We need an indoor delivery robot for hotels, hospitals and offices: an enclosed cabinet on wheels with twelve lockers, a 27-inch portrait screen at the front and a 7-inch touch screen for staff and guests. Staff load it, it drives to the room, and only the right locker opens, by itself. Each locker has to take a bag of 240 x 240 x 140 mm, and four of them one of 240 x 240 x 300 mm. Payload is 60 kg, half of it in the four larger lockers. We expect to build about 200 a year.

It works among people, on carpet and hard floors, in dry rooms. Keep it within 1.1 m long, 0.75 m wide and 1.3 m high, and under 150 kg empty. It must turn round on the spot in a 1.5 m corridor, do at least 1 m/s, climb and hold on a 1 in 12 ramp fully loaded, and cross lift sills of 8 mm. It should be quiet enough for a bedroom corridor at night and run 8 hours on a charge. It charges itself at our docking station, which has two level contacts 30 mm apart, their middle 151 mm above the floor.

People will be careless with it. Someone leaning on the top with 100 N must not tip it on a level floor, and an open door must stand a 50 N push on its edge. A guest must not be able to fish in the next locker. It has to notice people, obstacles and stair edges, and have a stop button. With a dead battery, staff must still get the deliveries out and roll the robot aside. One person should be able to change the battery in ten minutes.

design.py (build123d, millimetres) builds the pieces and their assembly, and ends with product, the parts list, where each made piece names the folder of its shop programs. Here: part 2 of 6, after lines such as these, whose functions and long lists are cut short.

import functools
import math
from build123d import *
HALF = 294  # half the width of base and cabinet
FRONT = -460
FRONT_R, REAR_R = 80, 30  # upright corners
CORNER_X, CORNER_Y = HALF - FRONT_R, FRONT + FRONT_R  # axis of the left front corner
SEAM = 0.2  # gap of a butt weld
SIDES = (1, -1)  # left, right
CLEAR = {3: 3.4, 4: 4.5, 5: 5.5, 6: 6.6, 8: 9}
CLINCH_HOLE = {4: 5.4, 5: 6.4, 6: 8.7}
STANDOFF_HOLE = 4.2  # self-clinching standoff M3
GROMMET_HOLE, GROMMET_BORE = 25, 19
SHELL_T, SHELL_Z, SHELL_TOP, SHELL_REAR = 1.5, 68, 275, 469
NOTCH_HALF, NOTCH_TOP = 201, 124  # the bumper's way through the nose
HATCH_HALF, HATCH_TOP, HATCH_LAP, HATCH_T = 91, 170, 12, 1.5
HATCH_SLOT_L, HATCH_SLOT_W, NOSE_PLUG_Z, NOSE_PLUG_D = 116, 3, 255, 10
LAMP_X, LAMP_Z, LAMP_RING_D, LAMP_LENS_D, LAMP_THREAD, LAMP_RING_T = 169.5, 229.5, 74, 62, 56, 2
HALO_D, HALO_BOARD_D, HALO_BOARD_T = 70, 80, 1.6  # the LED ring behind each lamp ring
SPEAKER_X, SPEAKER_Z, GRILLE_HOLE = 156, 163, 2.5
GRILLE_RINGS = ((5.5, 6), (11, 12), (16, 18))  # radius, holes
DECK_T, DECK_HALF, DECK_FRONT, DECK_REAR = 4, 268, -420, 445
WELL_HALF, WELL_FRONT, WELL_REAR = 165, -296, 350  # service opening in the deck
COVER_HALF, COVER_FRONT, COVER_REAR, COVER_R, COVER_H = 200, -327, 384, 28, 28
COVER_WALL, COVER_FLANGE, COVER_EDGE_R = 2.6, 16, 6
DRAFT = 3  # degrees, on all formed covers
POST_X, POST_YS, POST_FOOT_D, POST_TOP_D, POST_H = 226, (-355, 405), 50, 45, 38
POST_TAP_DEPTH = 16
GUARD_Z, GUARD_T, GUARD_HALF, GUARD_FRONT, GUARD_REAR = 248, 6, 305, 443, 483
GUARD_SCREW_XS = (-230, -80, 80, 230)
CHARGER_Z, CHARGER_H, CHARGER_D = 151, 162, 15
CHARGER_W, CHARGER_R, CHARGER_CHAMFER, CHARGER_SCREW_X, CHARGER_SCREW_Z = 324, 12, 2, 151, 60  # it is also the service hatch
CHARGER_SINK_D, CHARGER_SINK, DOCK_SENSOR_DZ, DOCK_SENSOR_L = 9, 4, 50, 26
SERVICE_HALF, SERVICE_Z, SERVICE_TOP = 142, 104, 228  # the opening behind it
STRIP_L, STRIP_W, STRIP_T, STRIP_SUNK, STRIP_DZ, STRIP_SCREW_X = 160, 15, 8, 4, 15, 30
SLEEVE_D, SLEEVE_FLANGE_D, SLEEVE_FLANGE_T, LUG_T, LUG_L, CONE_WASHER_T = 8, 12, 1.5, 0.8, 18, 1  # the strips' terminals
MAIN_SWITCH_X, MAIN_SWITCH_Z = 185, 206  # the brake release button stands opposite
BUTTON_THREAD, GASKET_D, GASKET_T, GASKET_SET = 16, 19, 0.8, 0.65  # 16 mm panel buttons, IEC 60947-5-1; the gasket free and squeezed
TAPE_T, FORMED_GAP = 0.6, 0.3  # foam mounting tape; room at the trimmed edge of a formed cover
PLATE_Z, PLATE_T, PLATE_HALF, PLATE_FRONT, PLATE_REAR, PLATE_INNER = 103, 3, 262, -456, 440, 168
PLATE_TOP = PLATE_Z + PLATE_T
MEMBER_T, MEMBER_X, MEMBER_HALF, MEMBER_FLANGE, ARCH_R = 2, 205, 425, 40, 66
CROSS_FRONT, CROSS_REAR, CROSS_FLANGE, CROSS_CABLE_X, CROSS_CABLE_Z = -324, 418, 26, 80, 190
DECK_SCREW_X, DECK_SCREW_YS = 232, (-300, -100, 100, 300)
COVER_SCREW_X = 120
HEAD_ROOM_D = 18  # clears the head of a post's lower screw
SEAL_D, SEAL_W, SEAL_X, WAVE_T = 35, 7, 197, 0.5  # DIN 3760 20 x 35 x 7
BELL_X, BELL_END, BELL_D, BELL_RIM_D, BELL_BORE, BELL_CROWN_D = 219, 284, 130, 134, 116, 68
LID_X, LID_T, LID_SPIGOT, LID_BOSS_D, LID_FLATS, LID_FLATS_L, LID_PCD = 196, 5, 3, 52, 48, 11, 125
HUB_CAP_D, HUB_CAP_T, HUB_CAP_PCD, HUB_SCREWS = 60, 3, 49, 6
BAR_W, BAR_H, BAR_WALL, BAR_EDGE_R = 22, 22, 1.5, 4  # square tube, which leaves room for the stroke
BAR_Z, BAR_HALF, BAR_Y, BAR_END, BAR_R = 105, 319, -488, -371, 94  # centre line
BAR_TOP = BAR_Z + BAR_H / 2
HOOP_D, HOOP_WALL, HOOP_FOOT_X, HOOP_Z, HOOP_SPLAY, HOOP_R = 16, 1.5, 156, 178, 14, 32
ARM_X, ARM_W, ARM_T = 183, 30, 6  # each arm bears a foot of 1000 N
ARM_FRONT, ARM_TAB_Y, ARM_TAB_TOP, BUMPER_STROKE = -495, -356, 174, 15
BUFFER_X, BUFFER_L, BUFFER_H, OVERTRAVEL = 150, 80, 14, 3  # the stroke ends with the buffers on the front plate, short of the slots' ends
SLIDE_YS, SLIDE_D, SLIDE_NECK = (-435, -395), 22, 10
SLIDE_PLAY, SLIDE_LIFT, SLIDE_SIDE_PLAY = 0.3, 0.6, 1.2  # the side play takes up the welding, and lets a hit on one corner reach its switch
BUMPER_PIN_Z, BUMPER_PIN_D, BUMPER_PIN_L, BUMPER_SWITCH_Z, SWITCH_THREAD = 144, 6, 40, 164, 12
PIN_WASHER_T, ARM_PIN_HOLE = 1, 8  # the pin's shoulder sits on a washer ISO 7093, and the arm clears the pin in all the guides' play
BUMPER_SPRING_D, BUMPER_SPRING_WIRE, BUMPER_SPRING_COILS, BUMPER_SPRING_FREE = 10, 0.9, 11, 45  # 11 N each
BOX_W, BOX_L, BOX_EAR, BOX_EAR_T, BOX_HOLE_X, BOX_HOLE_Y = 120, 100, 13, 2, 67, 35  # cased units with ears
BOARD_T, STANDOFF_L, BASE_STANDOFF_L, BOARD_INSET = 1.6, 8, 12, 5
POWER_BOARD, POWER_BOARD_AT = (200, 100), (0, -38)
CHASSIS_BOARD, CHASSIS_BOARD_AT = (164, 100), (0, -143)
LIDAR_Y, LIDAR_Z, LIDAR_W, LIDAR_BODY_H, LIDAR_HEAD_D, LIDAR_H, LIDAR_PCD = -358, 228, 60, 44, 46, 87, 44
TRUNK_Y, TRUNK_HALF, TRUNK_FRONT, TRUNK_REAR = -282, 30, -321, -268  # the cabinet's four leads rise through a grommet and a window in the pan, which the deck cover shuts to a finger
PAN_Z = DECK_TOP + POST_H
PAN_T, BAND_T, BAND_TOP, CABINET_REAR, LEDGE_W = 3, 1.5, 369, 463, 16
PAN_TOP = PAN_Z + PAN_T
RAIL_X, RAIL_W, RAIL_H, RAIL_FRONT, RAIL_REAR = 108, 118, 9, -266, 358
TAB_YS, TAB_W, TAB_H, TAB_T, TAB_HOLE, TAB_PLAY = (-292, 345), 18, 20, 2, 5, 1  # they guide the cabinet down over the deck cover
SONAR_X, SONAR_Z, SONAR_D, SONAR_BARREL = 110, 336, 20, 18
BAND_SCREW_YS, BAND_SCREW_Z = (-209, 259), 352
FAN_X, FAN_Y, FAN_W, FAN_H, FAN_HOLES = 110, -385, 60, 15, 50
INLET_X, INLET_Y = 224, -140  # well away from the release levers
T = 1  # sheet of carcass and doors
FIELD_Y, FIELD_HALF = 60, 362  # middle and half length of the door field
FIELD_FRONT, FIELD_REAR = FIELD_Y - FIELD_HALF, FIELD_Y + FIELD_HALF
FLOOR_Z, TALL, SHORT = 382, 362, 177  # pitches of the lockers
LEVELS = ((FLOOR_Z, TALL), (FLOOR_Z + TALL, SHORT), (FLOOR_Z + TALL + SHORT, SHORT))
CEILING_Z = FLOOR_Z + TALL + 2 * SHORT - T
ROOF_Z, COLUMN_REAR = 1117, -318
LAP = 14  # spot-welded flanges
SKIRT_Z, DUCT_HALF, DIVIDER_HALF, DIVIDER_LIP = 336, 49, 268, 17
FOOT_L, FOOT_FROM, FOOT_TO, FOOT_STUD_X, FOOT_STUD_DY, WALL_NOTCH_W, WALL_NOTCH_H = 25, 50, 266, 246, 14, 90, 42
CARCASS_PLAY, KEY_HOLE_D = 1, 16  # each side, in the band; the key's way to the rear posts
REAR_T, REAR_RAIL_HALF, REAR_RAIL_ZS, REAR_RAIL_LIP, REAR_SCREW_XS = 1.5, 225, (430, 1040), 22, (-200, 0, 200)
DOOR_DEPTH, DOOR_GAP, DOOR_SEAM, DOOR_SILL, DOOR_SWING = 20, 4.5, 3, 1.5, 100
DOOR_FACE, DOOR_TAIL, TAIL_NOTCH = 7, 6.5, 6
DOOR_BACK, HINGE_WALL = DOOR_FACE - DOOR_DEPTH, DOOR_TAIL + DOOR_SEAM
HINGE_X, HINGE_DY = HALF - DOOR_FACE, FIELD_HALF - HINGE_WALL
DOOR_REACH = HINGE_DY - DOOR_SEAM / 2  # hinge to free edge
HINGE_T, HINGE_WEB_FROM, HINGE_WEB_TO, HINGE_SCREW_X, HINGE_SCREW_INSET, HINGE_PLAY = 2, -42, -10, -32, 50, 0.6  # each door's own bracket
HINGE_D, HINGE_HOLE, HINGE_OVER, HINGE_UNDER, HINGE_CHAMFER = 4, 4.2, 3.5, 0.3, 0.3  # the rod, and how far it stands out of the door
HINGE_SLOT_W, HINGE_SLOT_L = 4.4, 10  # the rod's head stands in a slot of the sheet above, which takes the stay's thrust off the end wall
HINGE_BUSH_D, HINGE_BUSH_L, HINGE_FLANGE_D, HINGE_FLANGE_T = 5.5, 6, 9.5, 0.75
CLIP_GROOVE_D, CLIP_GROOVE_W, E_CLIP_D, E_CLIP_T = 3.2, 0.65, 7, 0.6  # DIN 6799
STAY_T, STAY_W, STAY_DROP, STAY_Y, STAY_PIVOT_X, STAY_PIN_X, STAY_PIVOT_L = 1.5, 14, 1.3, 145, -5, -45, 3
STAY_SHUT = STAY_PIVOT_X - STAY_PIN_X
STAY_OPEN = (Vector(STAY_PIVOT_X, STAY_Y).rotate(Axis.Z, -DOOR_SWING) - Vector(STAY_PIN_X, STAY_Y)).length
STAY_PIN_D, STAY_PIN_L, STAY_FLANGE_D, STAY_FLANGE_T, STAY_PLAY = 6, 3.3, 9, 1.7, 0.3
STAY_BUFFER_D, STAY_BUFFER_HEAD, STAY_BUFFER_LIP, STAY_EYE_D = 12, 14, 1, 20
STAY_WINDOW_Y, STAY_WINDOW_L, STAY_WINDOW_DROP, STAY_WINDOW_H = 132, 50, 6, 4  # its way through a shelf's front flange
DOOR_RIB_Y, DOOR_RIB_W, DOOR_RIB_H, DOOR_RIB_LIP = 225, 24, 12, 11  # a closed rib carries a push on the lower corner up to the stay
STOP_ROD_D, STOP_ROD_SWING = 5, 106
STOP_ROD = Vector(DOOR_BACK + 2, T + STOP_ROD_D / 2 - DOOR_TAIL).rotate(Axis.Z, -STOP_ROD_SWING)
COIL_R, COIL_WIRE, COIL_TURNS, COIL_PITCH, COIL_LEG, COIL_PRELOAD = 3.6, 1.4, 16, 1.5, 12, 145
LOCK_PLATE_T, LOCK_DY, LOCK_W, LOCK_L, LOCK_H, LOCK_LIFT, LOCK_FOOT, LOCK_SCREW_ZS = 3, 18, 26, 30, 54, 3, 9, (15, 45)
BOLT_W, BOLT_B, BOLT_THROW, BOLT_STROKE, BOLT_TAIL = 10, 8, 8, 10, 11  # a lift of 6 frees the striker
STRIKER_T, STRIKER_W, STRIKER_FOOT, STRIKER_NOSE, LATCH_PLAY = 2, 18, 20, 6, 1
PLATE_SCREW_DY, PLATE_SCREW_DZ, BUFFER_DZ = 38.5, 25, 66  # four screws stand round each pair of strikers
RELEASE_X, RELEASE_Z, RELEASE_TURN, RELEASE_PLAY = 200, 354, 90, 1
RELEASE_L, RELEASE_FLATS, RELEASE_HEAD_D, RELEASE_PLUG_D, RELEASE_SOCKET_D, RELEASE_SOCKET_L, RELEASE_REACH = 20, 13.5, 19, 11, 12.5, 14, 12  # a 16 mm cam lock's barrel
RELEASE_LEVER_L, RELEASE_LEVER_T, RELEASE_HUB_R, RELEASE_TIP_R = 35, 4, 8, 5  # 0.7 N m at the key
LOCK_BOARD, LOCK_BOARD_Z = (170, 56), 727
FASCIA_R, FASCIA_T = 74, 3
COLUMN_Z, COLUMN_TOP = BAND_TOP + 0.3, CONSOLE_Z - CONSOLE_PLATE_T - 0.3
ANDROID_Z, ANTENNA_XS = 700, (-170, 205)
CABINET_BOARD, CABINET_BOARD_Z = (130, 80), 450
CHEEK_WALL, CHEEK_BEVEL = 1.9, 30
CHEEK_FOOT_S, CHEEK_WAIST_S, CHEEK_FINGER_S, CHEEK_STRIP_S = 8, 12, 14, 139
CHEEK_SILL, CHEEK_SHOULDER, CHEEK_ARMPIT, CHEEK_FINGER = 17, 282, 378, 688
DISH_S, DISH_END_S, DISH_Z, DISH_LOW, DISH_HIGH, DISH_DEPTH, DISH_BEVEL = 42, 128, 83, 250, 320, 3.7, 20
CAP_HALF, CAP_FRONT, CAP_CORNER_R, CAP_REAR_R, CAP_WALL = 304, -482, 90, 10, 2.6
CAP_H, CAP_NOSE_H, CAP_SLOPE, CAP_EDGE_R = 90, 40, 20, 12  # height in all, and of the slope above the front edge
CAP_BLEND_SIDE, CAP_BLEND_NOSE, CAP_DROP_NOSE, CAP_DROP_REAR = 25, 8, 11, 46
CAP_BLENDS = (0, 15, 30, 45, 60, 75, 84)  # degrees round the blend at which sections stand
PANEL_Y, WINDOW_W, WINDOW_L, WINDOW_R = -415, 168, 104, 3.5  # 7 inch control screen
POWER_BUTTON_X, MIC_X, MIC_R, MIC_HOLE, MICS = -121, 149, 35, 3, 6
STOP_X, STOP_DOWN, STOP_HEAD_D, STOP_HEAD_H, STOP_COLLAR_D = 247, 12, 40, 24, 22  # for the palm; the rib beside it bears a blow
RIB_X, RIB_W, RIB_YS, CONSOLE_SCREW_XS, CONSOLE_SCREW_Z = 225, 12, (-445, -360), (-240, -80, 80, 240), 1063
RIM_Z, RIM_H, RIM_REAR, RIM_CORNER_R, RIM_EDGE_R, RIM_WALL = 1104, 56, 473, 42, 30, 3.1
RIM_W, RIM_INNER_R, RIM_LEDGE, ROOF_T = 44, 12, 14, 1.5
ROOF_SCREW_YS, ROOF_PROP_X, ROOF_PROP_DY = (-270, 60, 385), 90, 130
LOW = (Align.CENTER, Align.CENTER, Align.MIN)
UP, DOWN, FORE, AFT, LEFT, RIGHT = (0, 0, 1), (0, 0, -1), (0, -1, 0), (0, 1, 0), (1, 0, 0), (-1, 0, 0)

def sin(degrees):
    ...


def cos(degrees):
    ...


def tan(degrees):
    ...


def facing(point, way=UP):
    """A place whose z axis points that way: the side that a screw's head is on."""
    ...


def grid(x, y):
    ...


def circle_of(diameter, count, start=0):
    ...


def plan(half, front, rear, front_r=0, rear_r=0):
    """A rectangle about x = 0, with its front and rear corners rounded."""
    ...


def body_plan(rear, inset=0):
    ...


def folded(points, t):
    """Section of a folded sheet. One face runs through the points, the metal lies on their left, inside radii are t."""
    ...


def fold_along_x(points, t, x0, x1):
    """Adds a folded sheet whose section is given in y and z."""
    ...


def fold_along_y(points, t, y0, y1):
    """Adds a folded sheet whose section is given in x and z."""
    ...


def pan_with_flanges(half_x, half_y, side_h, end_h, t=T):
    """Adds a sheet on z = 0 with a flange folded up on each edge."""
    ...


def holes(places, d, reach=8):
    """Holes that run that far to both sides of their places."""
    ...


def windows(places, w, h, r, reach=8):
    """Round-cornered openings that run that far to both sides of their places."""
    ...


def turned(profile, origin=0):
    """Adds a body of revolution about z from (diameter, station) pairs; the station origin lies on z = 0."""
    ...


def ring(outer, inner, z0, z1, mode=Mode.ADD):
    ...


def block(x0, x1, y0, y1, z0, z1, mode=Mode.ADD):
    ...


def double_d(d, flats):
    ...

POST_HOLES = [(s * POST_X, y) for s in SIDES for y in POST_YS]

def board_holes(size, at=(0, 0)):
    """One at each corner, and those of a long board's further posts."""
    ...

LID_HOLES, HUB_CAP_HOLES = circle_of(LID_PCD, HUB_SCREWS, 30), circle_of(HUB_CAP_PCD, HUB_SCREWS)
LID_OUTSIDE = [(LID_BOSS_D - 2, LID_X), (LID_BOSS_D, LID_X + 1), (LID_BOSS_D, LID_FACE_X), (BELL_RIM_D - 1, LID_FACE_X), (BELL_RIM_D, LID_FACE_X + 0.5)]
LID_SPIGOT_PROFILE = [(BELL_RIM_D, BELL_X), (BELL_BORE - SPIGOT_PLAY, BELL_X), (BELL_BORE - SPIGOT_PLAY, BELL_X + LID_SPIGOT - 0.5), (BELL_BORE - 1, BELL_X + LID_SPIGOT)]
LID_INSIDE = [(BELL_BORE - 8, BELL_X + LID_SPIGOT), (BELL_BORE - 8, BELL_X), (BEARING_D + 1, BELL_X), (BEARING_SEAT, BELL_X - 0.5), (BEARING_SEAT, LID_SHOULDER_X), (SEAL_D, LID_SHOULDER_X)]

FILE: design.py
def make_hub_lid():
    with BuildPart() as lid:
        turned([*LID_OUTSIDE, *LID_SPIGOT_PROFILE, *LID_INSIDE, (SEAL_D, LID_X + 0.7), (SEAL_D + 1.4, LID_X)], LID_X)
        for s in SIDES:  # the flats drive the brake disc
            block(s * LID_FLATS / 2, s * LID_BOSS_D, -LID_BOSS_D, LID_BOSS_D, 0, LID_FLATS_L, Mode.SUBTRACT)
        holes([(x, y, BELL_X - LID_X) for x, y in LID_HOLES], CLEAR[3])
    return lid.part


HUB_CAP_RELIEF_D, HUB_CAP_RELIEF, COUNTERSINK_D = 34, 0.8, 6.8


def make_hub_cap():
    with BuildPart() as cap:
        turned([(0, HUB_CAP_RELIEF), (HUB_CAP_RELIEF_D, HUB_CAP_RELIEF), (HUB_CAP_RELIEF_D, 0), (HUB_CAP_D, 0), (HUB_CAP_D, HUB_CAP_T), (0, HUB_CAP_T)])
        with Locations(*[(x, y, HUB_CAP_T) for x, y in HUB_CAP_HOLES]):
            CounterSinkHole(CLEAR[3] / 2, COUNTERSINK_D / 2, counter_sink_angle=90)
    return cap.part


# ================================================================ bumper
def make_bumper_bar():
    """The origin is the middle of the front run."""
    end = BAR_END - BAR_Y
    with BuildPart() as bar:
        with BuildLine() as path:
            FilletPolyline((-BAR_HALF, end), (-BAR_HALF, 0), (BAR_HALF, 0), (BAR_HALF, end), radius=BAR_R)
        with BuildSketch(Plane((-BAR_HALF, end, 0), x_dir=LEFT, z_dir=FORE)):
            RectangleRounded(BAR_W, BAR_H, BAR_EDGE_R)
            RectangleRounded(BAR_W - 2 * BAR_WALL, BAR_H - 2 * BAR_WALL, BAR_EDGE_R - BAR_WALL, mode=Mode.SUBTRACT)
        sweep(path=path.line)
    return bar.part


HOOP_H, HOOP_SPARE = HOOP_Z - BAR_TOP, 3  # the legs are bent long, and milled level


def make_bumper_hoop():
    foot, knee = HOOP_FOOT_X + HOOP_SPARE * tan(HOOP_SPLAY), HOOP_FOOT_X - HOOP_H * tan(HOOP_SPLAY)
    with BuildPart() as hoop:
        with BuildLine(Plane.XZ) as path:
            FilletPolyline((-foot, -HOOP_SPARE), (-knee, HOOP_H), (knee, HOOP_H), (foot, -HOOP_SPARE), radius=HOOP_R)
        with BuildSketch(Plane((-foot, 0, -HOOP_SPARE), z_dir=(sin(HOOP_SPLAY), 0, cos(HOOP_SPLAY)))):
            Circle(HOOP_D / 2)
            Circle(HOOP_D / 2 - HOOP_WALL, mode=Mode.SUBTRACT)
        sweep(path=path.line)
        split(bisect_by=Plane.XY)
    return hoop.part


def make_bumper_arm():
    """y = 0 is the rear face of the tab that the spring and the switch press on."""
    with BuildPart() as arm:
        fold_along_x([(ARM_FRONT - ARM_TAB_Y, 0), (0, 0), (0, ARM_TAB_TOP - BAR_TOP)], ARM_T, -ARM_W / 2, ARM_W / 2)
        with BuildSketch():
            with Locations(*[(0, y - ARM_TAB_Y - (BUMPER_STROKE + OVERTRAVEL) / 2) for y in SLIDE_YS]):
                SlotOverall(SLIDE_NECK + BUMPER_STROKE + OVERTRAVEL + SLIDE_PLAY, SLIDE_NECK + SLIDE_SIDE_PLAY, rotation=90)
        extrude(amount=ARM_T, mode=Mode.SUBTRACT)
        holes([facing((0, 0, BUMPER_PIN_Z - BAR_TOP), FORE)], ARM_PIN_HOLE)
    return arm.part


SLIDE_BASE, SLIDE_H = BAR_TOP - PLATE_TOP, BAR_TOP - PLATE_TOP + ARM_T + SLIDE_LIFT
SLIDE_PROFILE = [(SLIDE_D, 0), (SLIDE_D, SLIDE_BASE), (SLIDE_NECK, SLIDE_BASE), (SLIDE_NECK, SLIDE_H - 0.4), (SLIDE_NECK - 0.8, SLIDE_H)]


def make_bumper_slide():
    with BuildPart() as slide:
        turned([(CLEAR[5], 0), *SLIDE_PROFILE, (CLEAR[5], SLIDE_H)])
    return slide.part


BUMPER_PIN_Y = CROSS_FRONT - PIN_WASHER_T
BUMPER_SPRING_FITTED = BUMPER_PIN_Y - ARM_TAB_Y
BUFFER_T = PLATE_FRONT - BUMPER_STROKE - BAR_Y - BAR_W / 2


def make_bumper_spring():
    """The coils are drawn as the sleeve that they fill"""
    with BuildPart() as spring:
        ring(BUMPER_SPRING_D, BUMPER_SPRING_D - 2 * BUMPER_SPRING_WIRE, 0, BUMPER_SPRING_FITTED)
    return spring.part


# ================================================================ base shell, deck and what they carry
def closed_strip(rear, t, height):
    """Adds a strip that is rolled to the body's outline and welded at the back."""
    with BuildSketch() as section:
        add(body_plan(rear))
        add(body_plan(rear, t), mode=Mode.SUBTRACT)
        with Locations((0, rear)):
            Rectangle(SEAM, 4 * t, mode=Mode.SUBTRACT)
    extrude(section.sketch, amount=height)


CHARGER_HOLES = grid(CHARGER_SCREW_X, CHARGER_SCREW_Z)


def make_base_shell():
    def on_front(x, z):
        return facing((x, FRONT, z - SHELL_Z), FORE)

    def on_rear(x, z):
        return facing((x, SHELL_REAR, z - SHELL_Z), AFT)

    grille = [(0, 0)] + [p for radius, count in GRILLE_RINGS for p in circle_of(2 * radius, count)]
    with BuildPart() as shell:
        closed_strip(SHELL_REAR, SHELL_T, SHELL_TOP - SHELL_Z)
        windows([on_front(0, SHELL_Z)], 2 * NOTCH_HALF, 2 * (NOTCH_TOP - SHELL_Z), 3)
        windows([on_front(0, NOTCH_TOP)], 2 * HATCH_HALF, 2 * (HATCH_TOP - NOTCH_TOP), 8)
        holes([on_front(s * LAMP_X, LAMP_Z) for s in SIDES], HALO_D + 0.4)
        holes([on_front(0, NOSE_PLUG_Z)], NOSE_PLUG_D)
        holes([on_front(s * SPEAKER_X + x, SPEAKER_Z + z) for s in SIDES for x, z in grille], GRILLE_HOLE)
        holes([on_rear(x, GUARD_Z + GUARD_T / 2) for x in GUARD_SCREW_XS], CLEAR[3])
        holes([on_rear(x, CHARGER_Z + z) for x, z in CHARGER_HOLES], CLINCH_HOLE[4])
        holes([on_rear(s * MAIN_SWITCH_X, MAIN_SWITCH_Z) for s in SIDES], BUTTON_THREAD + 0.2)
        windows([on_rear(0, (SERVICE_Z + SERVICE_TOP) / 2)], 2 * SERVICE_HALF, SERVICE_TOP - SERVICE_Z, 5)
    return shell.part


DECK_HOLES = [(s * DECK_SCREW_X, y) for s in SIDES for y in DECK_SCREW_YS]


def make_shell_top():
    with BuildPart() as top:
        with BuildSketch():
            add(body_plan(SHELL_REAR, SHELL_T))
            add(plan(MEMBER_X - 5, WELL_FRONT, WELL_REAR, 15, 15), mode=Mode.SUBTRACT)
        extrude(amount=SHELL_T)
        holes(DECK_HOLES, CLEAR[6])
        holes(POST_HOLES, HEAD_ROOM_D)
        holes(COVER_HOLES, 11)
        holes([(0, LIDAR_Y)], LIDAR_HEAD_D + 6)
    return top.part


def make_deck():
    with BuildPart() as deck:
        with BuildSketch():
            add(plan(DECK_HALF, DECK_FRONT, DECK_REAR, 54, 10))
            add(plan(WELL_HALF, WELL_FRONT, WELL_REAR, 15, 15), mode=Mode.SUBTRACT)
        extrude(amount=DECK_T)
        holes(DECK_HOLES, CLEAR[5])
        holes(POST_HOLES, CLEAR[8])
        holes(COVER_HOLES, CLINCH_HOLE[4])
        holes([(0, LIDAR_Y)], LIDAR_HEAD_D + 4)
    return deck.part


POST_PROFILE = [(POST_FOOT_D, 0), (POST_TOP_D, POST_H - 0.5), (POST_TOP_D - 1, POST_H)]


def make_cabinet_post():
    with BuildPart() as post:
        turned([(6.8, 0), *POST_PROFILE, (6.8, POST_H)])
        holes([(0, 0, 0), (0, 0, POST_H)], 8, POST_TAP_DEPTH)  # tapped
    return post.part


GUARD_TAP_DEPTH = 8


def make_rear_guard():
    """y = 0 lies on the back of the shell."""
    with BuildPart() as guard:
        with BuildSketch() as outline:
            add(plan(GUARD_HALF, GUARD_FRONT - SHELL_REAR, GUARD_REAR - SHELL_REAR, 6, 28))
            add(plan(HALF + 0.3, -100, 0, 0, REAR_R - 1), mode=Mode.SUBTRACT)
        extrude(amount=GUARD_T)
        holes([facing((x, 0, GUARD_T / 2), FORE) for x in GUARD_SCREW_XS], 3, GUARD_TAP_DEPTH)  # tapped
    return guard.part


STRIP_SEAT = CHARGER_D - STRIP_SUNK
STRIP_HOLES = grid(STRIP_SCREW_X, STRIP_DZ)


def strip_pockets():
    with BuildSketch() as pockets:
        with Locations(*[(0, s * STRIP_DZ) for s in SIDES]):
            RectangleRounded(STRIP_L + 6, STRIP_W + 0.6, 3.5)
    return pockets.sketch


def make_charging_block():
    """Its back lies on z = 0."""
    with BuildPart() as housing:
        with BuildSketch():
            RectangleRounded(CHARGER_W, CHARGER_H, CHARGER_R)
        extrude(amount=CHARGER_D)
        chamfer(housing.edges().group_by(Axis.Z)[-1], CHARGER_CHAMFER)
        extrude(Pos(0, 0, CHARGER_D) * strip_pockets(), amount=-STRIP_SUNK, mode=Mode.SUBTRACT)
        holes(STRIP_HOLES, SLEEVE_D + 0.2, CHARGER_D)
        holes([(0, DOCK_SENSOR_DZ)], SWITCH_THREAD + 0.3, CHARGER_D)
        with Locations(*[(x, y, CHARGER_D) for x, y in CHARGER_HOLES]):
            CounterBoreHole(CLEAR[4] / 2, CHARGER_SINK_D / 2, CHARGER_SINK)
    return housing.part


def make_charging_strip():
    with BuildPart() as strip:
        Box(STRIP_L, STRIP_W, STRIP_T, align=LOW)
        holes([(s * STRIP_SCREW_X, 0, STRIP_T / 2) for s in SIDES], 4)  # tapped
    return strip.part


SLEEVE_PROFILE = [(SLEEVE_D - 0.6, STRIP_SEAT), (SLEEVE_D, STRIP_SEAT - 0.3), (SLEEVE_D, 0), (SLEEVE_FLANGE_D, 0), (SLEEVE_FLANGE_D, -SLEEVE_FLANGE_T)]


def make_strip_sleeve():
    """Carries the current and the screw's force from the lug to the strip, so that none goes through the plastic."""
    with BuildPart() as sleeve:
        turned([(CLEAR[4], STRIP_SEAT), *SLEEVE_PROFILE, (CLEAR[4], -SLEEVE_FLANGE_T)])
    return sleeve.part


def make_lamp_ring():
    with BuildPart() as halo:
        ring(LAMP_RING_D, LAMP_THREAD + 0.4, 0, LAMP_RING_T)
    return halo.part


# Where the plugs stand on each board, from its middle
POWER_PLUGS = {"battery": (-83, -33), "driver": (83, -33), "charger": (-81, 41), "main switch": (-61, 42), "converter": (-21, 42), "stop": (-3, 42), "link": (24, 42),
               "enable": (60, 42), "release": (74, 42), "left brake": (93, 6), "right brake": (93, 24)}
CHASSIS_PLUGS = {"converter": (-32, 41), "cabinet": (-12, 41), "computer": (5, 41), "left lamp": (22, 42), "right lamp": (38, 42), "link": (-55, 2),
                 "left bumper": (55, -2), "right bumper": (55, -15), "left floor": (55, 26), "right floor": (55, 12), "dock": (55, -29),
                 "front left floor": (75, 12), "rear left floor": (75, 26), "front right floor": (-75, 12), "rear right floor": (-75, 26),
                 "battery CAN": (-48, -42), "driver CAN": (-30, -42), "computer CAN": (-12, -42), "cabinet bus": (24, -42)}
CABINET_PLUGS = {"supply": (-48, 12), "display": (2, 31), "Android": (2, 18), "locks": (2, 4), "bus": (24, 4), "stop in": (42, 18), "stop": (42, 31), "left fan": (55, -12), "right fan": (-55, -12)}
SONAR_PLUGS = [(s * x, -30) for x in (10, 42, 26) for s in SIDES]
LOCK_PLUGS = [(x, y) for x in (66, 44, 22) for y in (-19, 19)]
LOCK_BUS_PLUGS = [(-76, -9), (-76, 9)]
MAIN_FUSE_AT, MAIN_FUSE_PEG = (-61.5, -21), 2.4


def bare_board(size, pegs=()):
    with BuildPart() as board:
        with BuildSketch():
            RectangleRounded(*size, 3)
        extrude(amount=BOARD_T)
        holes(board_holes(size), 3.2)
        for at in pegs:
            holes([at], MAIN_FUSE_PEG)
    return board.part


def make_power_board():
    return bare_board(POWER_BOARD, [MAIN_FUSE_AT])


def make_chassis_board():
    return bare_board(CHASSIS_BOARD)


def make_cabinet_board():
    return bare_board(CABINET_BOARD)


def make_lock_board():
    return bare_board(LOCK_BOARD)


# ================================================================ formed covers; wall = 0 gives the outside, the full wall the forming tool
def deck_cover_body(wall):
    with BuildPart() as body:
        below = 10
        foot = plan(COVER_HALF - wall, COVER_FRONT + wall, COVER_REAR - wall, COVER_R - wall, COVER_R - wall)
        extrude(Pos(0, 0, -1) * foot, amount=COVER_H + 1 - wall, taper=DRAFT)
        fillet(body.edges().group_by(Axis.Z)[-1], COVER_EDGE_R - wall)
        flange_z = COVER_WALL - wall
        extrude(Pos(0, 0, flange_z) * plan(COVER_HALF + 60, COVER_FRONT - 60, COVER_REAR + 60), amount=-below)
        flange = body.faces().filter_by(Plane.XY).filter_by_position(Axis.Z, flange_z - 0.1, flange_z + 0.1)[0]
        fillet(flange.inner_wires()[0].edges(), 3 + wall)
    return body.part


def deck_cover_outline():
    with BuildSketch() as outline:
        add(plan(COVER_HALF + COVER_FLANGE, COVER_FRONT - COVER_FLANGE, COVER_REAR + COVER_FLANGE, COVER_R + COVER_FLANGE, COVER_R + COVER_FLANGE))
        with Locations((0, LIDAR_Y)):
            Circle(LIDAR_HEAD_D / 2 + 2, mode=Mode.SUBTRACT)
    return outline.sketch


COVER_HOLES = [(s * COVER_SCREW_X, y) for s in SIDES for y in (COVER_FRONT - COVER_FLANGE / 2 - 1, COVER_REAR + COVER_FLANGE / 2 + 1)]


def make_deck_cover():
    with BuildPart() as cover:
        add(deck_cover_body(0))
        add(deck_cover_body(COVER_WALL), mode=Mode.SUBTRACT)
        extrude(deck_cover_outline(), amount=COVER_H, mode=Mode.INTERSECT)
        holes(COVER_HOLES, CLEAR[4])
        holes([(0, TRUNK_Y, COVER_H)], GROMMET_HOLE)
    return cover.part


RIM_LEDGE_Z = ROOF_Z + ROOF_T - RIM_Z  # underside of the ledge that lies on the roof tray
RIM_OPEN_HALF, RIM_OPEN_REAR = CAP_HALF - RIM_W - RIM_LEDGE, RIM_REAR - RIM_W - RIM_LEDGE
ROOF_HOLES = [(s * (RIM_OPEN_HALF + 5.5), y) for s in SIDES for y in ROOF_SCREW_YS]


def roof_rim_body(wall):
    ahead = COLUMN_REAR - 80  # the rim is formed as a closed ring and its front cut off
    with BuildPart() as body:
        foot = plan(CAP_HALF - wall, ahead + wall, RIM_REAR - wall, RIM_CORNER_R - wall, RIM_CORNER_R - wall)
        extrude(Pos(0, 0, -4) * foot, amount=RIM_H + 4 - wall, taper=DRAFT)
        fillet(body.edges().group_by(Axis.Z)[-1], RIM_EDGE_R - wall)
        well = plan(CAP_HALF - RIM_W + wall, ahead + RIM_W - wall, RIM_REAR - RIM_W + wall, RIM_INNER_R + wall, RIM_INNER_R + wall)
        extrude(Pos(0, 0, RIM_LEDGE_Z + RIM_WALL - wall) * well, amount=RIM_H, taper=-DRAFT, mode=Mode.SUBTRACT)
        fillet(body.faces().filter_by(Plane.XY).sort_by(Axis.Z)[1].edges(), 3.5 + wall)
        crown = body.faces().filter_by(Plane.XY).sort_by(Axis.Z)[-1]
        fillet(crown.inner_wires()[0].edges(), 7 - wall)
    return body.part


def roof_rim_opening():
    return plan(RIM_OPEN_HALF, COLUMN_REAR - 20, RIM_OPEN_REAR, 8, 8)


def make_roof_rim():
    with BuildPart() as rim:
        add(roof_rim_body(0))
        add(roof_rim_body(RIM_WALL), mode=Mode.SUBTRACT)
        block(-2 * HALF, 2 * HALF, COLUMN_REAR + 0.5, 2 * RIM_REAR, 0, 2 * RIM_H, mode=Mode.INTERSECT)
        extrude(roof_rim_opening(), amount=RIM_H, mode=Mode.SUBTRACT)
        holes([(x, y, RIM_LEDGE_Z) for x, y in ROOF_HOLES], CLEAR[3])
    return rim.part


def slope_height(y):
    """Height of the console's sloping face above its foot."""
    return CAP_NOSE_H + (y - CAP_FRONT) * tan(CAP_SLOPE)


SLOPE = Location((0, PANEL_Y, slope_height(PANEL_Y)), (CAP_SLOPE, 0, 0))  # the middle of the control screen's window
MIC_HOLES = [(MIC_X + x, y) for x, y in circle_of(2 * MIC_R, MICS, 90)]


def console_section(wall, blend):
    """One section of the console; blend runs from 0 at the top of the skirt round to the sloping face, None is the foot."""
    turn, fall = (0, 0) if blend is None else (1 - cos(blend), 1 - sin(blend) / sin(CAP_BLENDS[-1]))
    rises = (slope_height(COLUMN_REAR) - CAP_DROP_REAR, CAP_NOSE_H - CAP_DROP_NOSE, slope_height(COLUMN_REAR) - CAP_DROP_REAR * fall)
    side_lean, nose_lean, rear_lean = ((-4 if blend is None else rise) * tan(DRAFT) for rise in rises)
    side, nose = (lean + wall + (size - wall) * turn for lean, size in ((side_lean, CAP_BLEND_SIDE), (nose_lean, CAP_BLEND_NOSE)))
    nose += wall * tan(CAP_SLOPE) * sin(2 * (blend or 0)) / 2  # keeps the wall even where the skirt turns into the slope
    front, rear = CAP_FRONT + nose, COLUMN_REAR - FORMED_GAP - rear_lean - wall
    sunk = wall / cos(CAP_SLOPE)
    low, high = (-4, -4) if blend is None else (slope_height(y) - sunk - (drop - sunk) * fall for y, drop in ((front, CAP_DROP_NOSE), (rear, CAP_DROP_REAR)))
    tilt = math.degrees(math.atan2(high - low, rear - front))
    outline = plan(CAP_HALF - side, 0, (rear - front) / cos(tilt), CAP_CORNER_R - (side + nose) / 2, CAP_REAR_R - wall)
    return Location((0, front, low), (tilt, 0, 0)) * outline


@functools.cache
def console_body(wall):
    with BuildPart() as body:
        loft([console_section(wall, None), console_section(wall, 0)], ruled=True)
        loft([console_section(wall, blend) for blend in CAP_BLENDS])
        with BuildSketch(Plane.YZ) as crest:  # the flat crest and its rounded rear edge
            with Locations((COLUMN_REAR - 4 - wall, CAP_H - wall)):
                Rectangle(300, 200, align=Align.MAX)
            fillet(crest.vertices().group_by(Axis.Y)[-1].sort_by(Axis.X)[-1], CAP_EDGE_R - wall)
            with Locations((COLUMN_REAR + 20, CAP_H - CAP_EDGE_R)):
                Rectangle(300, 200, align=Align.MAX)
        extrude(amount=2 * HALF, both=True, mode=Mode.INTERSECT)
    return body.part


def make_console():
    with BuildPart() as console:
        add(console_body(0))
        add(console_body(CAP_WALL), mode=Mode.SUBTRACT)
        split(bisect_by=Plane.XY.offset(FORMED_GAP))
        windows([SLOPE], WINDOW_W, WINDOW_L, WINDOW_R)
        holes([SLOPE * Pos(POWER_BUTTON_X, 0), SLOPE * Pos(STOP_X, -STOP_DOWN)], BUTTON_THREAD + 0.2)
        holes([SLOPE * Pos(p) for p in MIC_HOLES], MIC_HOLE)
    return console.part


# The left cheek stands about the axis of its corner, with z = 0 on top of the band.
CHEEK_H, CHEEK_REAR = COLUMN_TOP - COLUMN_Z, COLUMN_REAR - 0.5 - CORNER_Y
CHEEK_PULL = Plane((0, 0, 0), x_dir=(1, 1, 0), z_dir=(1, -1, 0))  # looks at the corner along its diagonal


def round_corner(s, z, radius):
    """Where a point of the flat drawing lies when it is wrapped round the corner."""
    quarter = FRONT_R * math.pi / 2
    on_arc = min(max(s, 0), quarter)
    angle = 90 * on_arc / quarter
    return Vector(radius * sin(angle) + min(s, 0), max(s - quarter, 0) - radius * cos(angle), z)


def rounded_loop(corners, grow):
    """A closed outline through (s, z, radius) corners, anticlockwise, grown all round; as runs of points, one a side or corner."""
    runs = []
    for k, (s, z, radius) in enumerate(corners):
        here, before, after = Vector(s, z), Vector(corners[k - 1][:2]), Vector(corners[(k + 1) % len(corners)][:2])
        a, b = (here - before).normalized(), (after - here).normalized()
        turn = math.degrees(math.atan2(a.cross(b).Z, a.dot(b)))
        inward = a.rotate(Axis.Z, 90) * math.copysign(radius, turn)
        centre = here - a * (radius * tan(abs(turn) / 2)) + inward
        spoke = a.rotate(Axis.Z, -90) * grow - inward
        runs.append([centre + spoke.rotate(Axis.Z, turn * i / 8) for i in range(9)])
    return [run for arc, following in zip(runs, runs[1:] + runs[:1]) for run in (arc, [arc[-1] + (following[0] - arc[-1]) * (i / 16) for i in range(17)])]


def wrapped(corners, grow, radius):
    return Wire([Edge.make_spline([round_corner(p.X, p.Y, radius) for p in run]) for run in rounded_loop(corners, grow)])


def corner_skin(outer, inner):
    """A curved slab round the corner, larger all round than the cheek."""
    with BuildPart() as slab:
        with BuildSketch(Plane.XY.offset(-60)):
            for radius, mode in ((outer, Mode.ADD), (inner, Mode.SUBTRACT)):
                with Locations((-150, 0)):
                    add(plan(150 + radius, -radius, 200, radius), mode=mode)
            with Locations((-40, CHEEK_REAR + 50)):
                Rectangle(300, 300, align=(Align.MIN, Align.MAX), mode=Mode.INTERSECT)
        extrude(amount=CHEEK_H + 120)
    return slab.part

def bevelled_patch(slab, corners, level, growth, low, high):
    """The part of a slab within an outline that grows by growth(radius - level) from its drawn size."""
    fence = Shell.make_loft([wrapped(corners, growth(r - level), r) for r in (low, high)], ruled=True)
    parts = Compound(slab.solids()).split(fence, keep=Keep.ALL)
    return min(ShapeList(parts).solids(), key=lambda part: part.bounding_box().size.Z)


CHEEK_OUTLINE = [
    (CHEEK_STRIP_S, -30, 12), (205, -30, 12), (205, CHEEK_H + 30, 12), (CHEEK_FINGER_S, CHEEK_H + 30, 12),
    (CHEEK_FINGER_S, CHEEK_FINGER, 16), (CHEEK_STRIP_S, CHEEK_FINGER, 20), (CHEEK_STRIP_S, CHEEK_ARMPIT, 110),
    (CHEEK_WAIST_S, CHEEK_SHOULDER, 55), (CHEEK_FOOT_S, CHEEK_SILL, 22), (CHEEK_STRIP_S, CHEEK_SILL, 12),
]
DISH_OUTLINE = [(DISH_S, DISH_Z, 20), (DISH_END_S, DISH_Z, 20), (DISH_END_S, DISH_HIGH, 18), (DISH_S, DISH_LOW, 40)]
CHEEK_FOOT_R = FASCIA_R + 1.6  # where the cheek's edge stands over the fascia


@functools.cache
def cheek_body(wall):
    """The bevelled pad of the cheek with its dished recess, on the slab that is trimmed away after forming."""
    outer, floor, base = FRONT_R - wall, FRONT_R - DISH_DEPTH - wall, FASCIA_R - 1 - wall
    edge_level = CHEEK_FOOT_R + (CHEEK_WALL - wall) / cos(CHEEK_BEVEL)
    with BuildPart() as body:
        add(bevelled_patch(corner_skin(outer, base - 0.5), CHEEK_OUTLINE, edge_level, lambda up: -up / tan(CHEEK_BEVEL), base - 1, FRONT_R + 0.5))
        add(corner_skin(base, FASCIA_R - 14))
        dish_level = FRONT_R - wall / cos(DISH_BEVEL)
        add(bevelled_patch(corner_skin(outer + 0.5, floor), DISH_OUTLINE, dish_level, lambda up: up / tan(DISH_BEVEL), floor - 0.5, outer + 1), mode=Mode.SUBTRACT)
    return body.part


def cheek_trim():
    """The routed outline of the cheek, as seen along the diagonal."""
    with BuildSketch() as outline:
        with BuildLine():
            for run in rounded_loop(CHEEK_OUTLINE, 0):
                seen = [CHEEK_PULL.to_local_coords(round_corner(p.X, p.Y, CHEEK_FOOT_R)) for p in run]
                Spline(*[(p.X, p.Y) for p in seen])
        make_face()
        with Locations((CHEEK_PULL.to_local_coords(Vector(FRONT_R - CHEEK_WALL, CHEEK_REAR)).X, 0)):
            Rectangle(300, CHEEK_H, align=(Align.MAX, Align.MIN), mode=Mode.INTERSECT)
    return outline.sketch


@functools.cache
def plain_cheek():
    with BuildPart() as cheek:
        add(cheek_body(0))
        add(cheek_body(CHEEK_WALL), mode=Mode.SUBTRACT)
        extrude(CHEEK_PULL * cheek_trim(), amount=150, both=True, mode=Mode.INTERSECT)
    return cheek.part


def make_left_cheek():
    with BuildPart() as cheek:
        add(plain_cheek())
    return cheek.part


def make_right_cheek():
    with BuildPart() as cheek:
        add(mirror(plain_cheek(), Plane.YZ, mode=Mode.PRIVATE))
    return cheek.part


# ================================================================ cabinet pan and sensor band: aluminium, welded
STUD_HOLES = [(s * FOOT_STUD_X, y) for y in (FIELD_FRONT - FOOT_STUD_DY, FIELD_REAR + FOOT_STUD_DY) for s in SIDES]
FAN_SCREW_HOLES = [(s * FAN_X + dx, FAN_Y + dy) for s in SIDES for dx, dy in grid(FAN_HOLES / 2, FAN_HOLES / 2)]
# Six range sensors: where each sits on the band, and which way it looks
SONARS = [((s * SONAR_X, FRONT), FORE) for s in SIDES]
SONARS += [((s * (CORNER_X + FRONT_R * cos(45)), CORNER_Y - FRONT_R * sin(45)), (s * cos(45), -sin(45), 0)) for s in SIDES]
SONARS += [((s * (HALF - REAR_R * (1 - cos(45))), CABINET_REAR - REAR_R * (1 - sin(45))), (s * cos(45), sin(45), 0)) for s in SIDES]
# The release locks in the back of the band: x points to their own side
RELEASES = [Location(Plane((s * RELEASE_X, CABINET_REAR, RELEASE_Z), x_dir=(s, 0, 0), z_dir=AFT)) for s in SIDES]


def make_cabinet_pan():
    with BuildPart() as pan:
        with BuildSketch():
            add(body_plan(CABINET_REAR, BAND_T))
            with Locations(*[(s * FAN_X, FAN_Y) for s in SIDES]):  # grilles
                with GridLocations(0, 9, 1, 4):
                    SlotOverall(48, 5.5, mode=Mode.SUBTRACT)
            with Locations(*[(s * INLET_X, INLET_Y) for s in SIDES]):  # air comes in here
                with GridLocations(10, 0, 4, 1):
                    SlotOverall(120, 5.5, rotation=90, mode=Mode.SUBTRACT)
        extrude(amount=PAN_T)
        holes(POST_HOLES, CLEAR[8])
        holes(STUD_HOLES, 5)
        holes(FAN_SCREW_HOLES, CLEAR[4])
        extrude(plan(TRUNK_HALF, TRUNK_FRONT, TRUNK_REAR, 10, 10), amount=PAN_T, mode=Mode.SUBTRACT)
    return pan.part


def make_pan_rail():
    half = (RAIL_REAR - RAIL_FRONT) / 2
    with BuildPart() as rail:
        fold_along_y([(-RAIL_W / 2, RAIL_H), (-RAIL_W / 2, 0), (RAIL_W / 2, 0), (RAIL_W / 2, RAIL_H)], BAND_T, -half, half)
    return rail.part


def make_pan_tab():
    """It hangs from z = 0; x = 0 is the face toward the deck cover."""
    with BuildPart() as tab:
        fold_along_y([(TAB_W, 0), (0, 0), (0, -TAB_H)], TAB_T, -TAB_W / 2, TAB_W / 2)
        chamfer(tab.edges().filter_by(Axis.X).group_by(Axis.Z)[0], 3)
        holes([facing((0, 0, TAB_W / 2 - TAB_H - 1), LEFT)], TAB_HOLE, 3)
    return tab.part


def make_sensor_band():
    with BuildPart() as band:
        closed_strip(CABINET_REAR, BAND_T, BAND_TOP - PAN_Z)
        holes([facing((*at, SONAR_Z - PAN_Z), way) for at, way in SONARS], SONAR_BARREL)
        holes([facing((s * HALF, y, BAND_SCREW_Z - PAN_Z), LEFT) for s in SIDES for y in BAND_SCREW_YS], CLEAR[4])
        for at in RELEASES:
            extrude(Pos(0, 0, -PAN_Z) * at * double_d(BUTTON_THREAD + 0.2, RELEASE_FLATS + 0.2), amount=2 * BAND_T, both=True, mode=Mode.SUBTRACT)
    return band.part


def make_band_ledge():
    """Closes the band round the foot of the fascia."""
    with BuildPart() as ledge:
        with BuildSketch():
            add(plan(HALF - BAND_T, FRONT + BAND_T, COLUMN_REAR - 3, FRONT_R - BAND_T))
            add(plan(HALF - LEDGE_W, FRONT + LEDGE_W, 0, FRONT_R - LEDGE_W), mode=Mode.SUBTRACT)
        extrude(amount=PAN_T)
    return ledge.part


# ================================================================ locker carcass: steel, spot-welded; y counts from the middle of the door field
WALL_H = ROOF_Z - 0.2 - PAN_TOP
FLOOR_HALF = HALF - BAND_T - CARCASS_PLAY
LOCKER_H, LOCKER_MID = CEILING_Z - FLOOR_Z, (CEILING_Z + FLOOR_Z) / 2
DOOR_ZS = [z + DOOR_SILL + (pitch - DOOR_GAP) / 2 for z, pitch in LEVELS]  # their middles
HINGE_SCREWS = [(s * (HINGE_X + HINGE_SCREW_X), z + HINGE_PLAY / 2 + up * ((pitch - DOOR_GAP) / 2 - HINGE_SCREW_INSET)) for z, (_, pitch) in zip(DOOR_ZS, LEVELS) for s, up in grid(1, 1)]
PLATE_SCREW_ZS = [z + s * PLATE_SCREW_DZ for z in DOOR_ZS for s in SIDES]
KEY_HOLES = [p for p in POST_HOLES if p[1] > 0]  # with the four posts' upper screws out, the cabinet lifts off the base
ROOF_PROPS = [(x, FIELD_Y + y) for x, y in grid(ROOF_PROP_X, ROOF_PROP_DY)]  # under the middle of the roof tray
ANDROID_HOLES = [(x, ANDROID_Z + z) for x, z in grid(BOX_HOLE_X, BOX_HOLE_Y)]
CABINET_BOARD_HOLES = board_holes(CABINET_BOARD, (0, CABINET_BOARD_Z))


def make_locker_floor():
    """Modelled on its back: the flanges hang down in the robot."""
    with BuildPart() as floor:
        pan_with_flanges(FLOOR_HALF, FIELD_HALF, FLOOR_Z - SKIRT_Z, LAP)
        holes([(x, y - FIELD_Y) for x, y in KEY_HOLES], KEY_HOLE_D, 1.5)
        holes([(0, 0)], GROMMET_HOLE)
        windows([(s * (RELEASE_X + RELEASE_LEVER_L / 2 - RELEASE_TIP_R), 0) for s in SIDES], RELEASE_LEVER_L + 8, RELEASE_LEVER_T + 6, 2)  # the levers rise into the duct
        holes([facing((s * FLOOR_HALF, y - FIELD_Y, FLOOR_Z - BAND_SCREW_Z), LEFT) for s in SIDES for y in BAND_SCREW_YS], CLINCH_HOLE[4])
    return floor.part


def hinge_slots(mouths):
    """Slots for the heads of hinge rods, open to the outside."""
    windows(mouths, 2 * HINGE_SLOT_L, HINGE_SLOT_W, T, 3 * T)


def make_locker_ceiling():
    lip = PAN_TOP + WALL_H - CEILING_Z
    with BuildPart() as ceiling:
        pan_with_flanges(HALF, FIELD_HALF, lip, lip)
        holes([(x, y - FIELD_Y) for x, y in ROOF_HOLES + ROOF_PROPS], STANDOFF_HOLE)
        holes(grid(HINGE_X + STAY_PIN_X, HINGE_DY - STAY_Y), CLINCH_HOLE[4])
        hinge_slots(grid(HALF, HINGE_DY))
    return ceiling.part


def wall_on_feet():
    """Adds an end wall: its inner face lies on y = 0, and it stands on two feet that point away from the lockers."""
    block(-FLOOR_HALF, FLOOR_HALF, -T, 0, 2 * T, WALL_H)
    for x0, x1 in ((FOOT_FROM, FOOT_TO), (-FOOT_TO, -FOOT_FROM)):
        fold_along_x([(-FOOT_L, 0), (0, 0), (0, FOOT_L)], T, x0, x1)
    holes([(s * FOOT_STUD_X, -FOOT_STUD_DY) for s in SIDES], CLEAR[6])


def hinge_nut_holes():
    holes([facing((x, 0, z - PAN_TOP), FORE) for x, z in HINGE_SCREWS], CLINCH_HOLE[4])


def make_front_wall():
    stile = COLUMN_REAR - FIELD_FRONT
    with BuildPart() as wall:
        wall_on_feet()
        with BuildSketch(Plane.XY.offset(COLUMN_Z - PAN_TOP)):
            add(folded([(HALF, stile), (HALF, 0), (-HALF, 0), (-HALF, stile)], T))
        extrude(amount=WALL_H - (COLUMN_Z - PAN_TOP))
        windows([facing((0, 0, 0), FORE)], WALL_NOTCH_W, 2 * WALL_NOTCH_H, 8)
        hinge_nut_holes()
        holes([facing((x, 0, CONSOLE_SCREW_Z - PAN_TOP), FORE) for x in CONSOLE_SCREW_XS], CLINCH_HOLE[4])
        holes([facing((x, 0, z - PAN_TOP), FORE) for x, z in ANDROID_HOLES + CABINET_BOARD_HOLES], STANDOFF_HOLE)
    return wall.part


def make_rear_wall():
    with BuildPart() as wall:
        wall_on_feet()
        windows([facing((0, 0, 0), FORE)], WALL_NOTCH_W, WALL_NOTCH_H, 8)  # lets the rear sensors' leads through
        windows([facing((s * (RELEASE_X + RELEASE_LEVER_L / 2), 0, RELEASE_Z - PAN_TOP), FORE) for s in SIDES], RELEASE_LEVER_L + 2 * RELEASE_HUB_R + 4, 2 * RELEASE_HUB_R + 4, 4)  # the shafts' way in
        hinge_nut_holes()
    return wall.part


def make_centre_wall():
    with BuildPart() as wall:
        with BuildSketch(Plane.YZ):
            Rectangle(FIELD_HALF - DUCT_HALF, LOCKER_H)
        extrude(amount=T / 2, both=True)
    return wall.part


def make_divider():
    """Two of these stand face to face, with the lock duct between them."""
    with BuildPart() as divider:
        pan_with_flanges(DIVIDER_HALF, LOCKER_H / 2, DIVIDER_LIP, DIVIDER_LIP)
        holes([facing((s * DIVIDER_HALF, LOCKER_MID - z, DUCT_HALF - PLATE_SCREW_DY), LEFT) for s in SIDES for z in PLATE_SCREW_ZS], CLINCH_HOLE[4])
    return divider.part


def make_left_hinged_shelf():
    """Its top lies on z = 0. Its flanges stop short of the corner where the hinge stands; there an ear reaches over the door below, to its rod."""
    edge, flange_end, corner = HALF - DOOR_DEPTH - 2, HINGE_X + HINGE_WEB_FROM - 3, 28
    near, far = 2 * T - FIELD_HALF, -DUCT_HALF - 2 * T
    with BuildPart() as shelf:
        fold_along_x([(-DUCT_HALF, -LAP), (-DUCT_HALF, 0), (-FIELD_HALF, 0), (-FIELD_HALF, -LAP)], T, 2.5 * T, flange_end)
        fold_along_y([(edge - 2 * T, 0), (T / 2, 0), (T / 2, -LAP)], T, near, far)
        fold_along_y([(edge, -LAP), (edge, 0), (flange_end, 0)], T, near + corner, far)
        block(flange_end, edge - 3 * T, near + T, near + corner, -T, 0)
        with BuildSketch():
            with Locations((flange_end + 2 * T, -FIELD_HALF)):
                RectangleRounded(HINGE_X + HINGE_D - flange_end - 2 * T, corner, 2, align=(Align.MIN, Align.MIN))
        extrude(amount=-T)
        hinge_slots([(HALF, -HINGE_DY)])
        holes([(HINGE_X + STAY_PIN_X, STAY_Y - HINGE_DY)], CLINCH_HOLE[4])
        windows([facing((edge, STAY_WINDOW_Y - HINGE_DY, -STAY_WINDOW_DROP), LEFT)], STAY_WINDOW_L, STAY_WINDOW_H, T)
    return shelf.part


def make_right_hinged_shelf():
    with BuildPart() as shelf:
        add(mirror(make_left_hinged_shelf(), Plane.XZ, mode=Mode.PRIVATE))
    return shelf.part


REAR_GAP = CABINET_REAR - REAR_T - FIELD_REAR - T  # between rear wall and rear panel
REAR_SCREW_DZ = 13


def make_rear_rail():
    with BuildPart() as rail:
        fold_along_x([(T, -REAR_RAIL_LIP), (T, 0), (REAR_GAP, 0), (REAR_GAP, REAR_RAIL_LIP + 2)], T, -REAR_RAIL_HALF, REAR_RAIL_HALF)
        holes([facing((x, REAR_GAP, REAR_SCREW_DZ), AFT) for x in REAR_SCREW_XS], CLINCH_HOLE[4])
    return rail.part


def make_rear_panel():
    """y = 0 is the back of the cabinet."""
    with BuildPart() as panel:
        with BuildSketch():
            add(plan(HALF, FIELD_REAR + 0.2 - CABINET_REAR, 0, 0, REAR_R))
            add(plan(HALF - REAR_T, -100, -REAR_T, 0, REAR_R - REAR_T), mode=Mode.SUBTRACT)
        extrude(amount=ROOF_Z - 1 - COLUMN_Z)
        holes([facing((x, 0, z + REAR_SCREW_DZ - COLUMN_Z), AFT) for x in REAR_SCREW_XS for z in REAR_RAIL_ZS], CLEAR[5])
    return panel.part


def make_roof_tray():
    with BuildPart() as tray:
        extrude(plan(HALF, COLUMN_REAR + 0.5, CABINET_REAR, 2, REAR_R), amount=ROOF_T)
        holes(ROOF_HOLES, CLEAR[4])
    return tray.part


# ================================================================ doors and locks
def door(pitch):
    """The hinge is the z axis, x points out of the locker and y to the free edge. Turned over, it serves the other hand."""
    face, back, half = DOOR_FACE, DOOR_BACK, (pitch - DOOR_GAP) / 2
    with BuildPart() as leaf:
        fold_along_y([(back, -half), (face, -half), (face, half), (back, half)], T, 2 * T - DOOR_TAIL, DOOR_REACH - 2 * T)
        extrude(folded([(face, 0), (face, DOOR_REACH), (back, DOOR_REACH)], T), amount=half - 2 * T, both=True)
        extrude(folded([(back, -DOOR_TAIL), (face, -DOOR_TAIL), (face, 0)], T), amount=half - TAIL_NOTCH, both=True)  # the bracket's arms pass at its ends
        holes([(0, 0, s * half) for s in SIDES], HINGE_HOLE)
        holes([(STAY_PIVOT_X, STAY_Y, s * half) for s in SIDES], STANDOFF_HOLE)  # the upper one takes the stay's pivot
    return leaf.part


def make_short_door():
    return door(SHORT)


def make_tall_door():
    return door(TALL)


def door_rib(pitch):
    """x = 0 lies on the inside of the door. Its lips are welded to the skin and its ends to the flanges, whose bends its corners clear."""
    half, web, crown = (pitch - DOOR_GAP - SEAM) / 2 - T, DOOR_RIB_W / 2 - T, T - DOOR_RIB_H
    lip = DOOR_RIB_W / 2 + DOOR_RIB_LIP
    with BuildPart() as rib:
        extrude(folded([(0, -lip), (0, -web), (crown, -web), (crown, web), (0, web), (0, lip)], T), amount=half, both=True)
        for s in SIDES:
            block(-3 * T, 0, -lip, lip, s * (half - 2 * T), s * half, Mode.SUBTRACT)
    return rib.part


def make_short_door_rib():
    return door_rib(SHORT)


def make_tall_door_rib():
    return door_rib(TALL)


STAY_L = STAY_OPEN + (STAY_FLANGE_D + STAY_BUFFER_HEAD) / 2  # pivot to buffer


def make_door_stay():
    """Its pivot is the z axis, its top lies on z = 0, and it points into the locker."""
    with BuildPart() as stay:
        with BuildSketch():
            SlotCenterPoint((-STAY_L / 2, 0), (0, 0), STAY_W)
            with Locations((-STAY_L, 0)):
                Circle(STAY_EYE_D / 2)
                Circle(STAY_BUFFER_D / 2, mode=Mode.SUBTRACT)
            SlotCenterPoint((-(STAY_L + STAY_SHUT - 2) / 2, 0), (2 - STAY_SHUT, 0), STAY_PIN_D + STAY_PLAY, mode=Mode.SUBTRACT)
            Circle((STANDOFF_HOLE + STAY_PLAY) / 2, mode=Mode.SUBTRACT)
        extrude(amount=-STAY_T)
    return stay.part


STAY_PIN_PROFILE = [(STAY_PIN_D - 0.4, 0), (STAY_PIN_D, 0.2), (STAY_PIN_D, STAY_PIN_L), (STAY_FLANGE_D, STAY_PIN_L), (STAY_FLANGE_D, STAY_PIN_L + STAY_FLANGE_T)]
STAY_PIN_BORE = 4.2


def make_stay_pin():
    """A flanged sleeve, screwed to a clinch nut; the stay slides on it."""
    with BuildPart() as pin:
        turned([(STAY_PIN_BORE, 0), *STAY_PIN_PROFILE, (STAY_PIN_BORE, STAY_PIN_L + STAY_FLANGE_T)])
    return pin.part


BOLT_X = DIVIDER_HALF - LOCK_W / 2


def make_striker():
    """x = 0 lies on the inside of the door; the bolt drops into its eye."""
    catch = BOLT_X - BOLT_W / 2 - LATCH_PLAY - (HALF - T)
    with BuildPart() as striker:
        fold_along_y([(0, -STRIKER_FOOT), (0, STRIKER_T / 2), (catch - STRIKER_NOSE, STRIKER_T / 2)], STRIKER_T, -STRIKER_W / 2, STRIKER_W / 2)
        windows([(catch + (BOLT_W + 3) / 2, 0, 0)], BOLT_W + 3, BOLT_B + 4, 1, STRIKER_T)
        fillet(striker.edges().filter_by(Axis.Z).group_by(Axis.X)[0], 4)
    return striker.part


def bracket_half(pitch):
    return (pitch - DOOR_GAP - HINGE_PLAY) / 2 - T - HINGE_FLANGE_T


def hinge_bracket(pitch):
    """It lies about the hinge as its door does. Its web is screwed to the end wall, and its arms reach into the door."""
    half, eye_r = bracket_half(pitch), HINGE_FLANGE_D / 2
    reach = STOP_ROD.Y + STOP_ROD_D / 2 + HINGE_T
    with BuildSketch() as arm:
        Polygon((HINGE_WEB_TO, -eye_r), (eye_r, -eye_r), (eye_r, reach), (HINGE_WEB_TO, reach), align=None)
        fillet(arm.vertices().group_by(Axis.X)[-1], eye_r)
    with BuildPart() as bracket:
        fold_along_x([(reach, half), (-HINGE_WALL, half), (-HINGE_WALL, -half), (reach, -half)], HINGE_T, HINGE_WEB_FROM, HINGE_WEB_TO)
        for z in (-half, half - HINGE_T):
            extrude(Pos(0, 0, z) * arm.sketch, amount=HINGE_T, dir=UP)
        chamfer(bracket.edges().filter_by(Axis.Z).group_by(Axis.Y)[-1].group_by(Axis.X)[0], 10)
        holes([(0, 0)], HINGE_BUSH_D, half)  # reamed
        holes([STOP_ROD], STOP_ROD_D + 0.2, half)
        holes([facing((HINGE_SCREW_X, -HINGE_WALL, s * ((pitch - DOOR_GAP) / 2 - HINGE_SCREW_INSET)), AFT) for s in SIDES], CLEAR[4] + 0.8)  # room to set the door
    return bracket.part


def make_short_hinge_bracket():
    return hinge_bracket(SHORT)


def make_tall_hinge_bracket():
    return hinge_bracket(TALL)


def stop_rod(pitch):
    with BuildPart() as rod:
        Cylinder(STOP_ROD_D / 2, 2 * bracket_half(pitch))
        chamfer(rod.edges().filter_by(GeomType.CIRCLE), HINGE_CHAMFER)
    return rod.part


def make_short_stop_rod():
    return stop_rod(SHORT)


def make_tall_stop_rod():
    return stop_rod(TALL)


CLIP_ZS = (0, -T - HINGE_BUSH_L - CLIP_GROOVE_W - 0.3)  # the grooves' lower walls: one clip over the door, one under the upper bush


def hinge_rod_end(pitch):
    return DOOR_GAP - pitch - HINGE_UNDER


def hinge_rod(pitch):
    """z = 0 is the top of its door."""
    with BuildPart() as rod:
        ring(HINGE_D, 0, hinge_rod_end(pitch), HINGE_OVER)
        chamfer(rod.edges().filter_by(GeomType.CIRCLE), HINGE_CHAMFER)
        for z in CLIP_ZS:
            ring(2 * HINGE_D, CLIP_GROOVE_D, z, z + CLIP_GROOVE_W, Mode.SUBTRACT)
    return rod.part


def make_short_hinge_rod():
    return hinge_rod(SHORT)


def make_tall_hinge_rod():
    return hinge_rod(TALL)


# The door spring's legs, as the directions in which they leave the coil: one lies on the door, the other on the stop rod
COIL_DOOR_LEG = 90 - math.degrees(math.asin((DOOR_FACE - T - COIL_WIRE / 2 - COIL_R) / COIL_LEG))
COIL_FRAME_LEG = math.degrees(math.atan2(STOP_ROD.Y, STOP_ROD.X) - math.asin((COIL_R + (STOP_ROD_D + COIL_WIRE) / 2) / STOP_ROD.length))
COIL_WINDING = 360 * COIL_TURNS + COIL_DOOR_LEG - COIL_FRAME_LEG + 180
COIL_H = COIL_PITCH * COIL_WINDING / 360


def coil_leg(way, side, z):
    """Root and tip of a leg that leaves the coil along a tangent."""
    root = Vector(COIL_R * cos(way + 90 * side), COIL_R * sin(way + 90 * side), z)
    return root, root + Vector(cos(way), sin(way)) * COIL_LEG


COIL_LEGS = (coil_leg(COIL_FRAME_LEG, 1, -COIL_H / 2), coil_leg(COIL_DOOR_LEG, -1, COIL_H / 2))
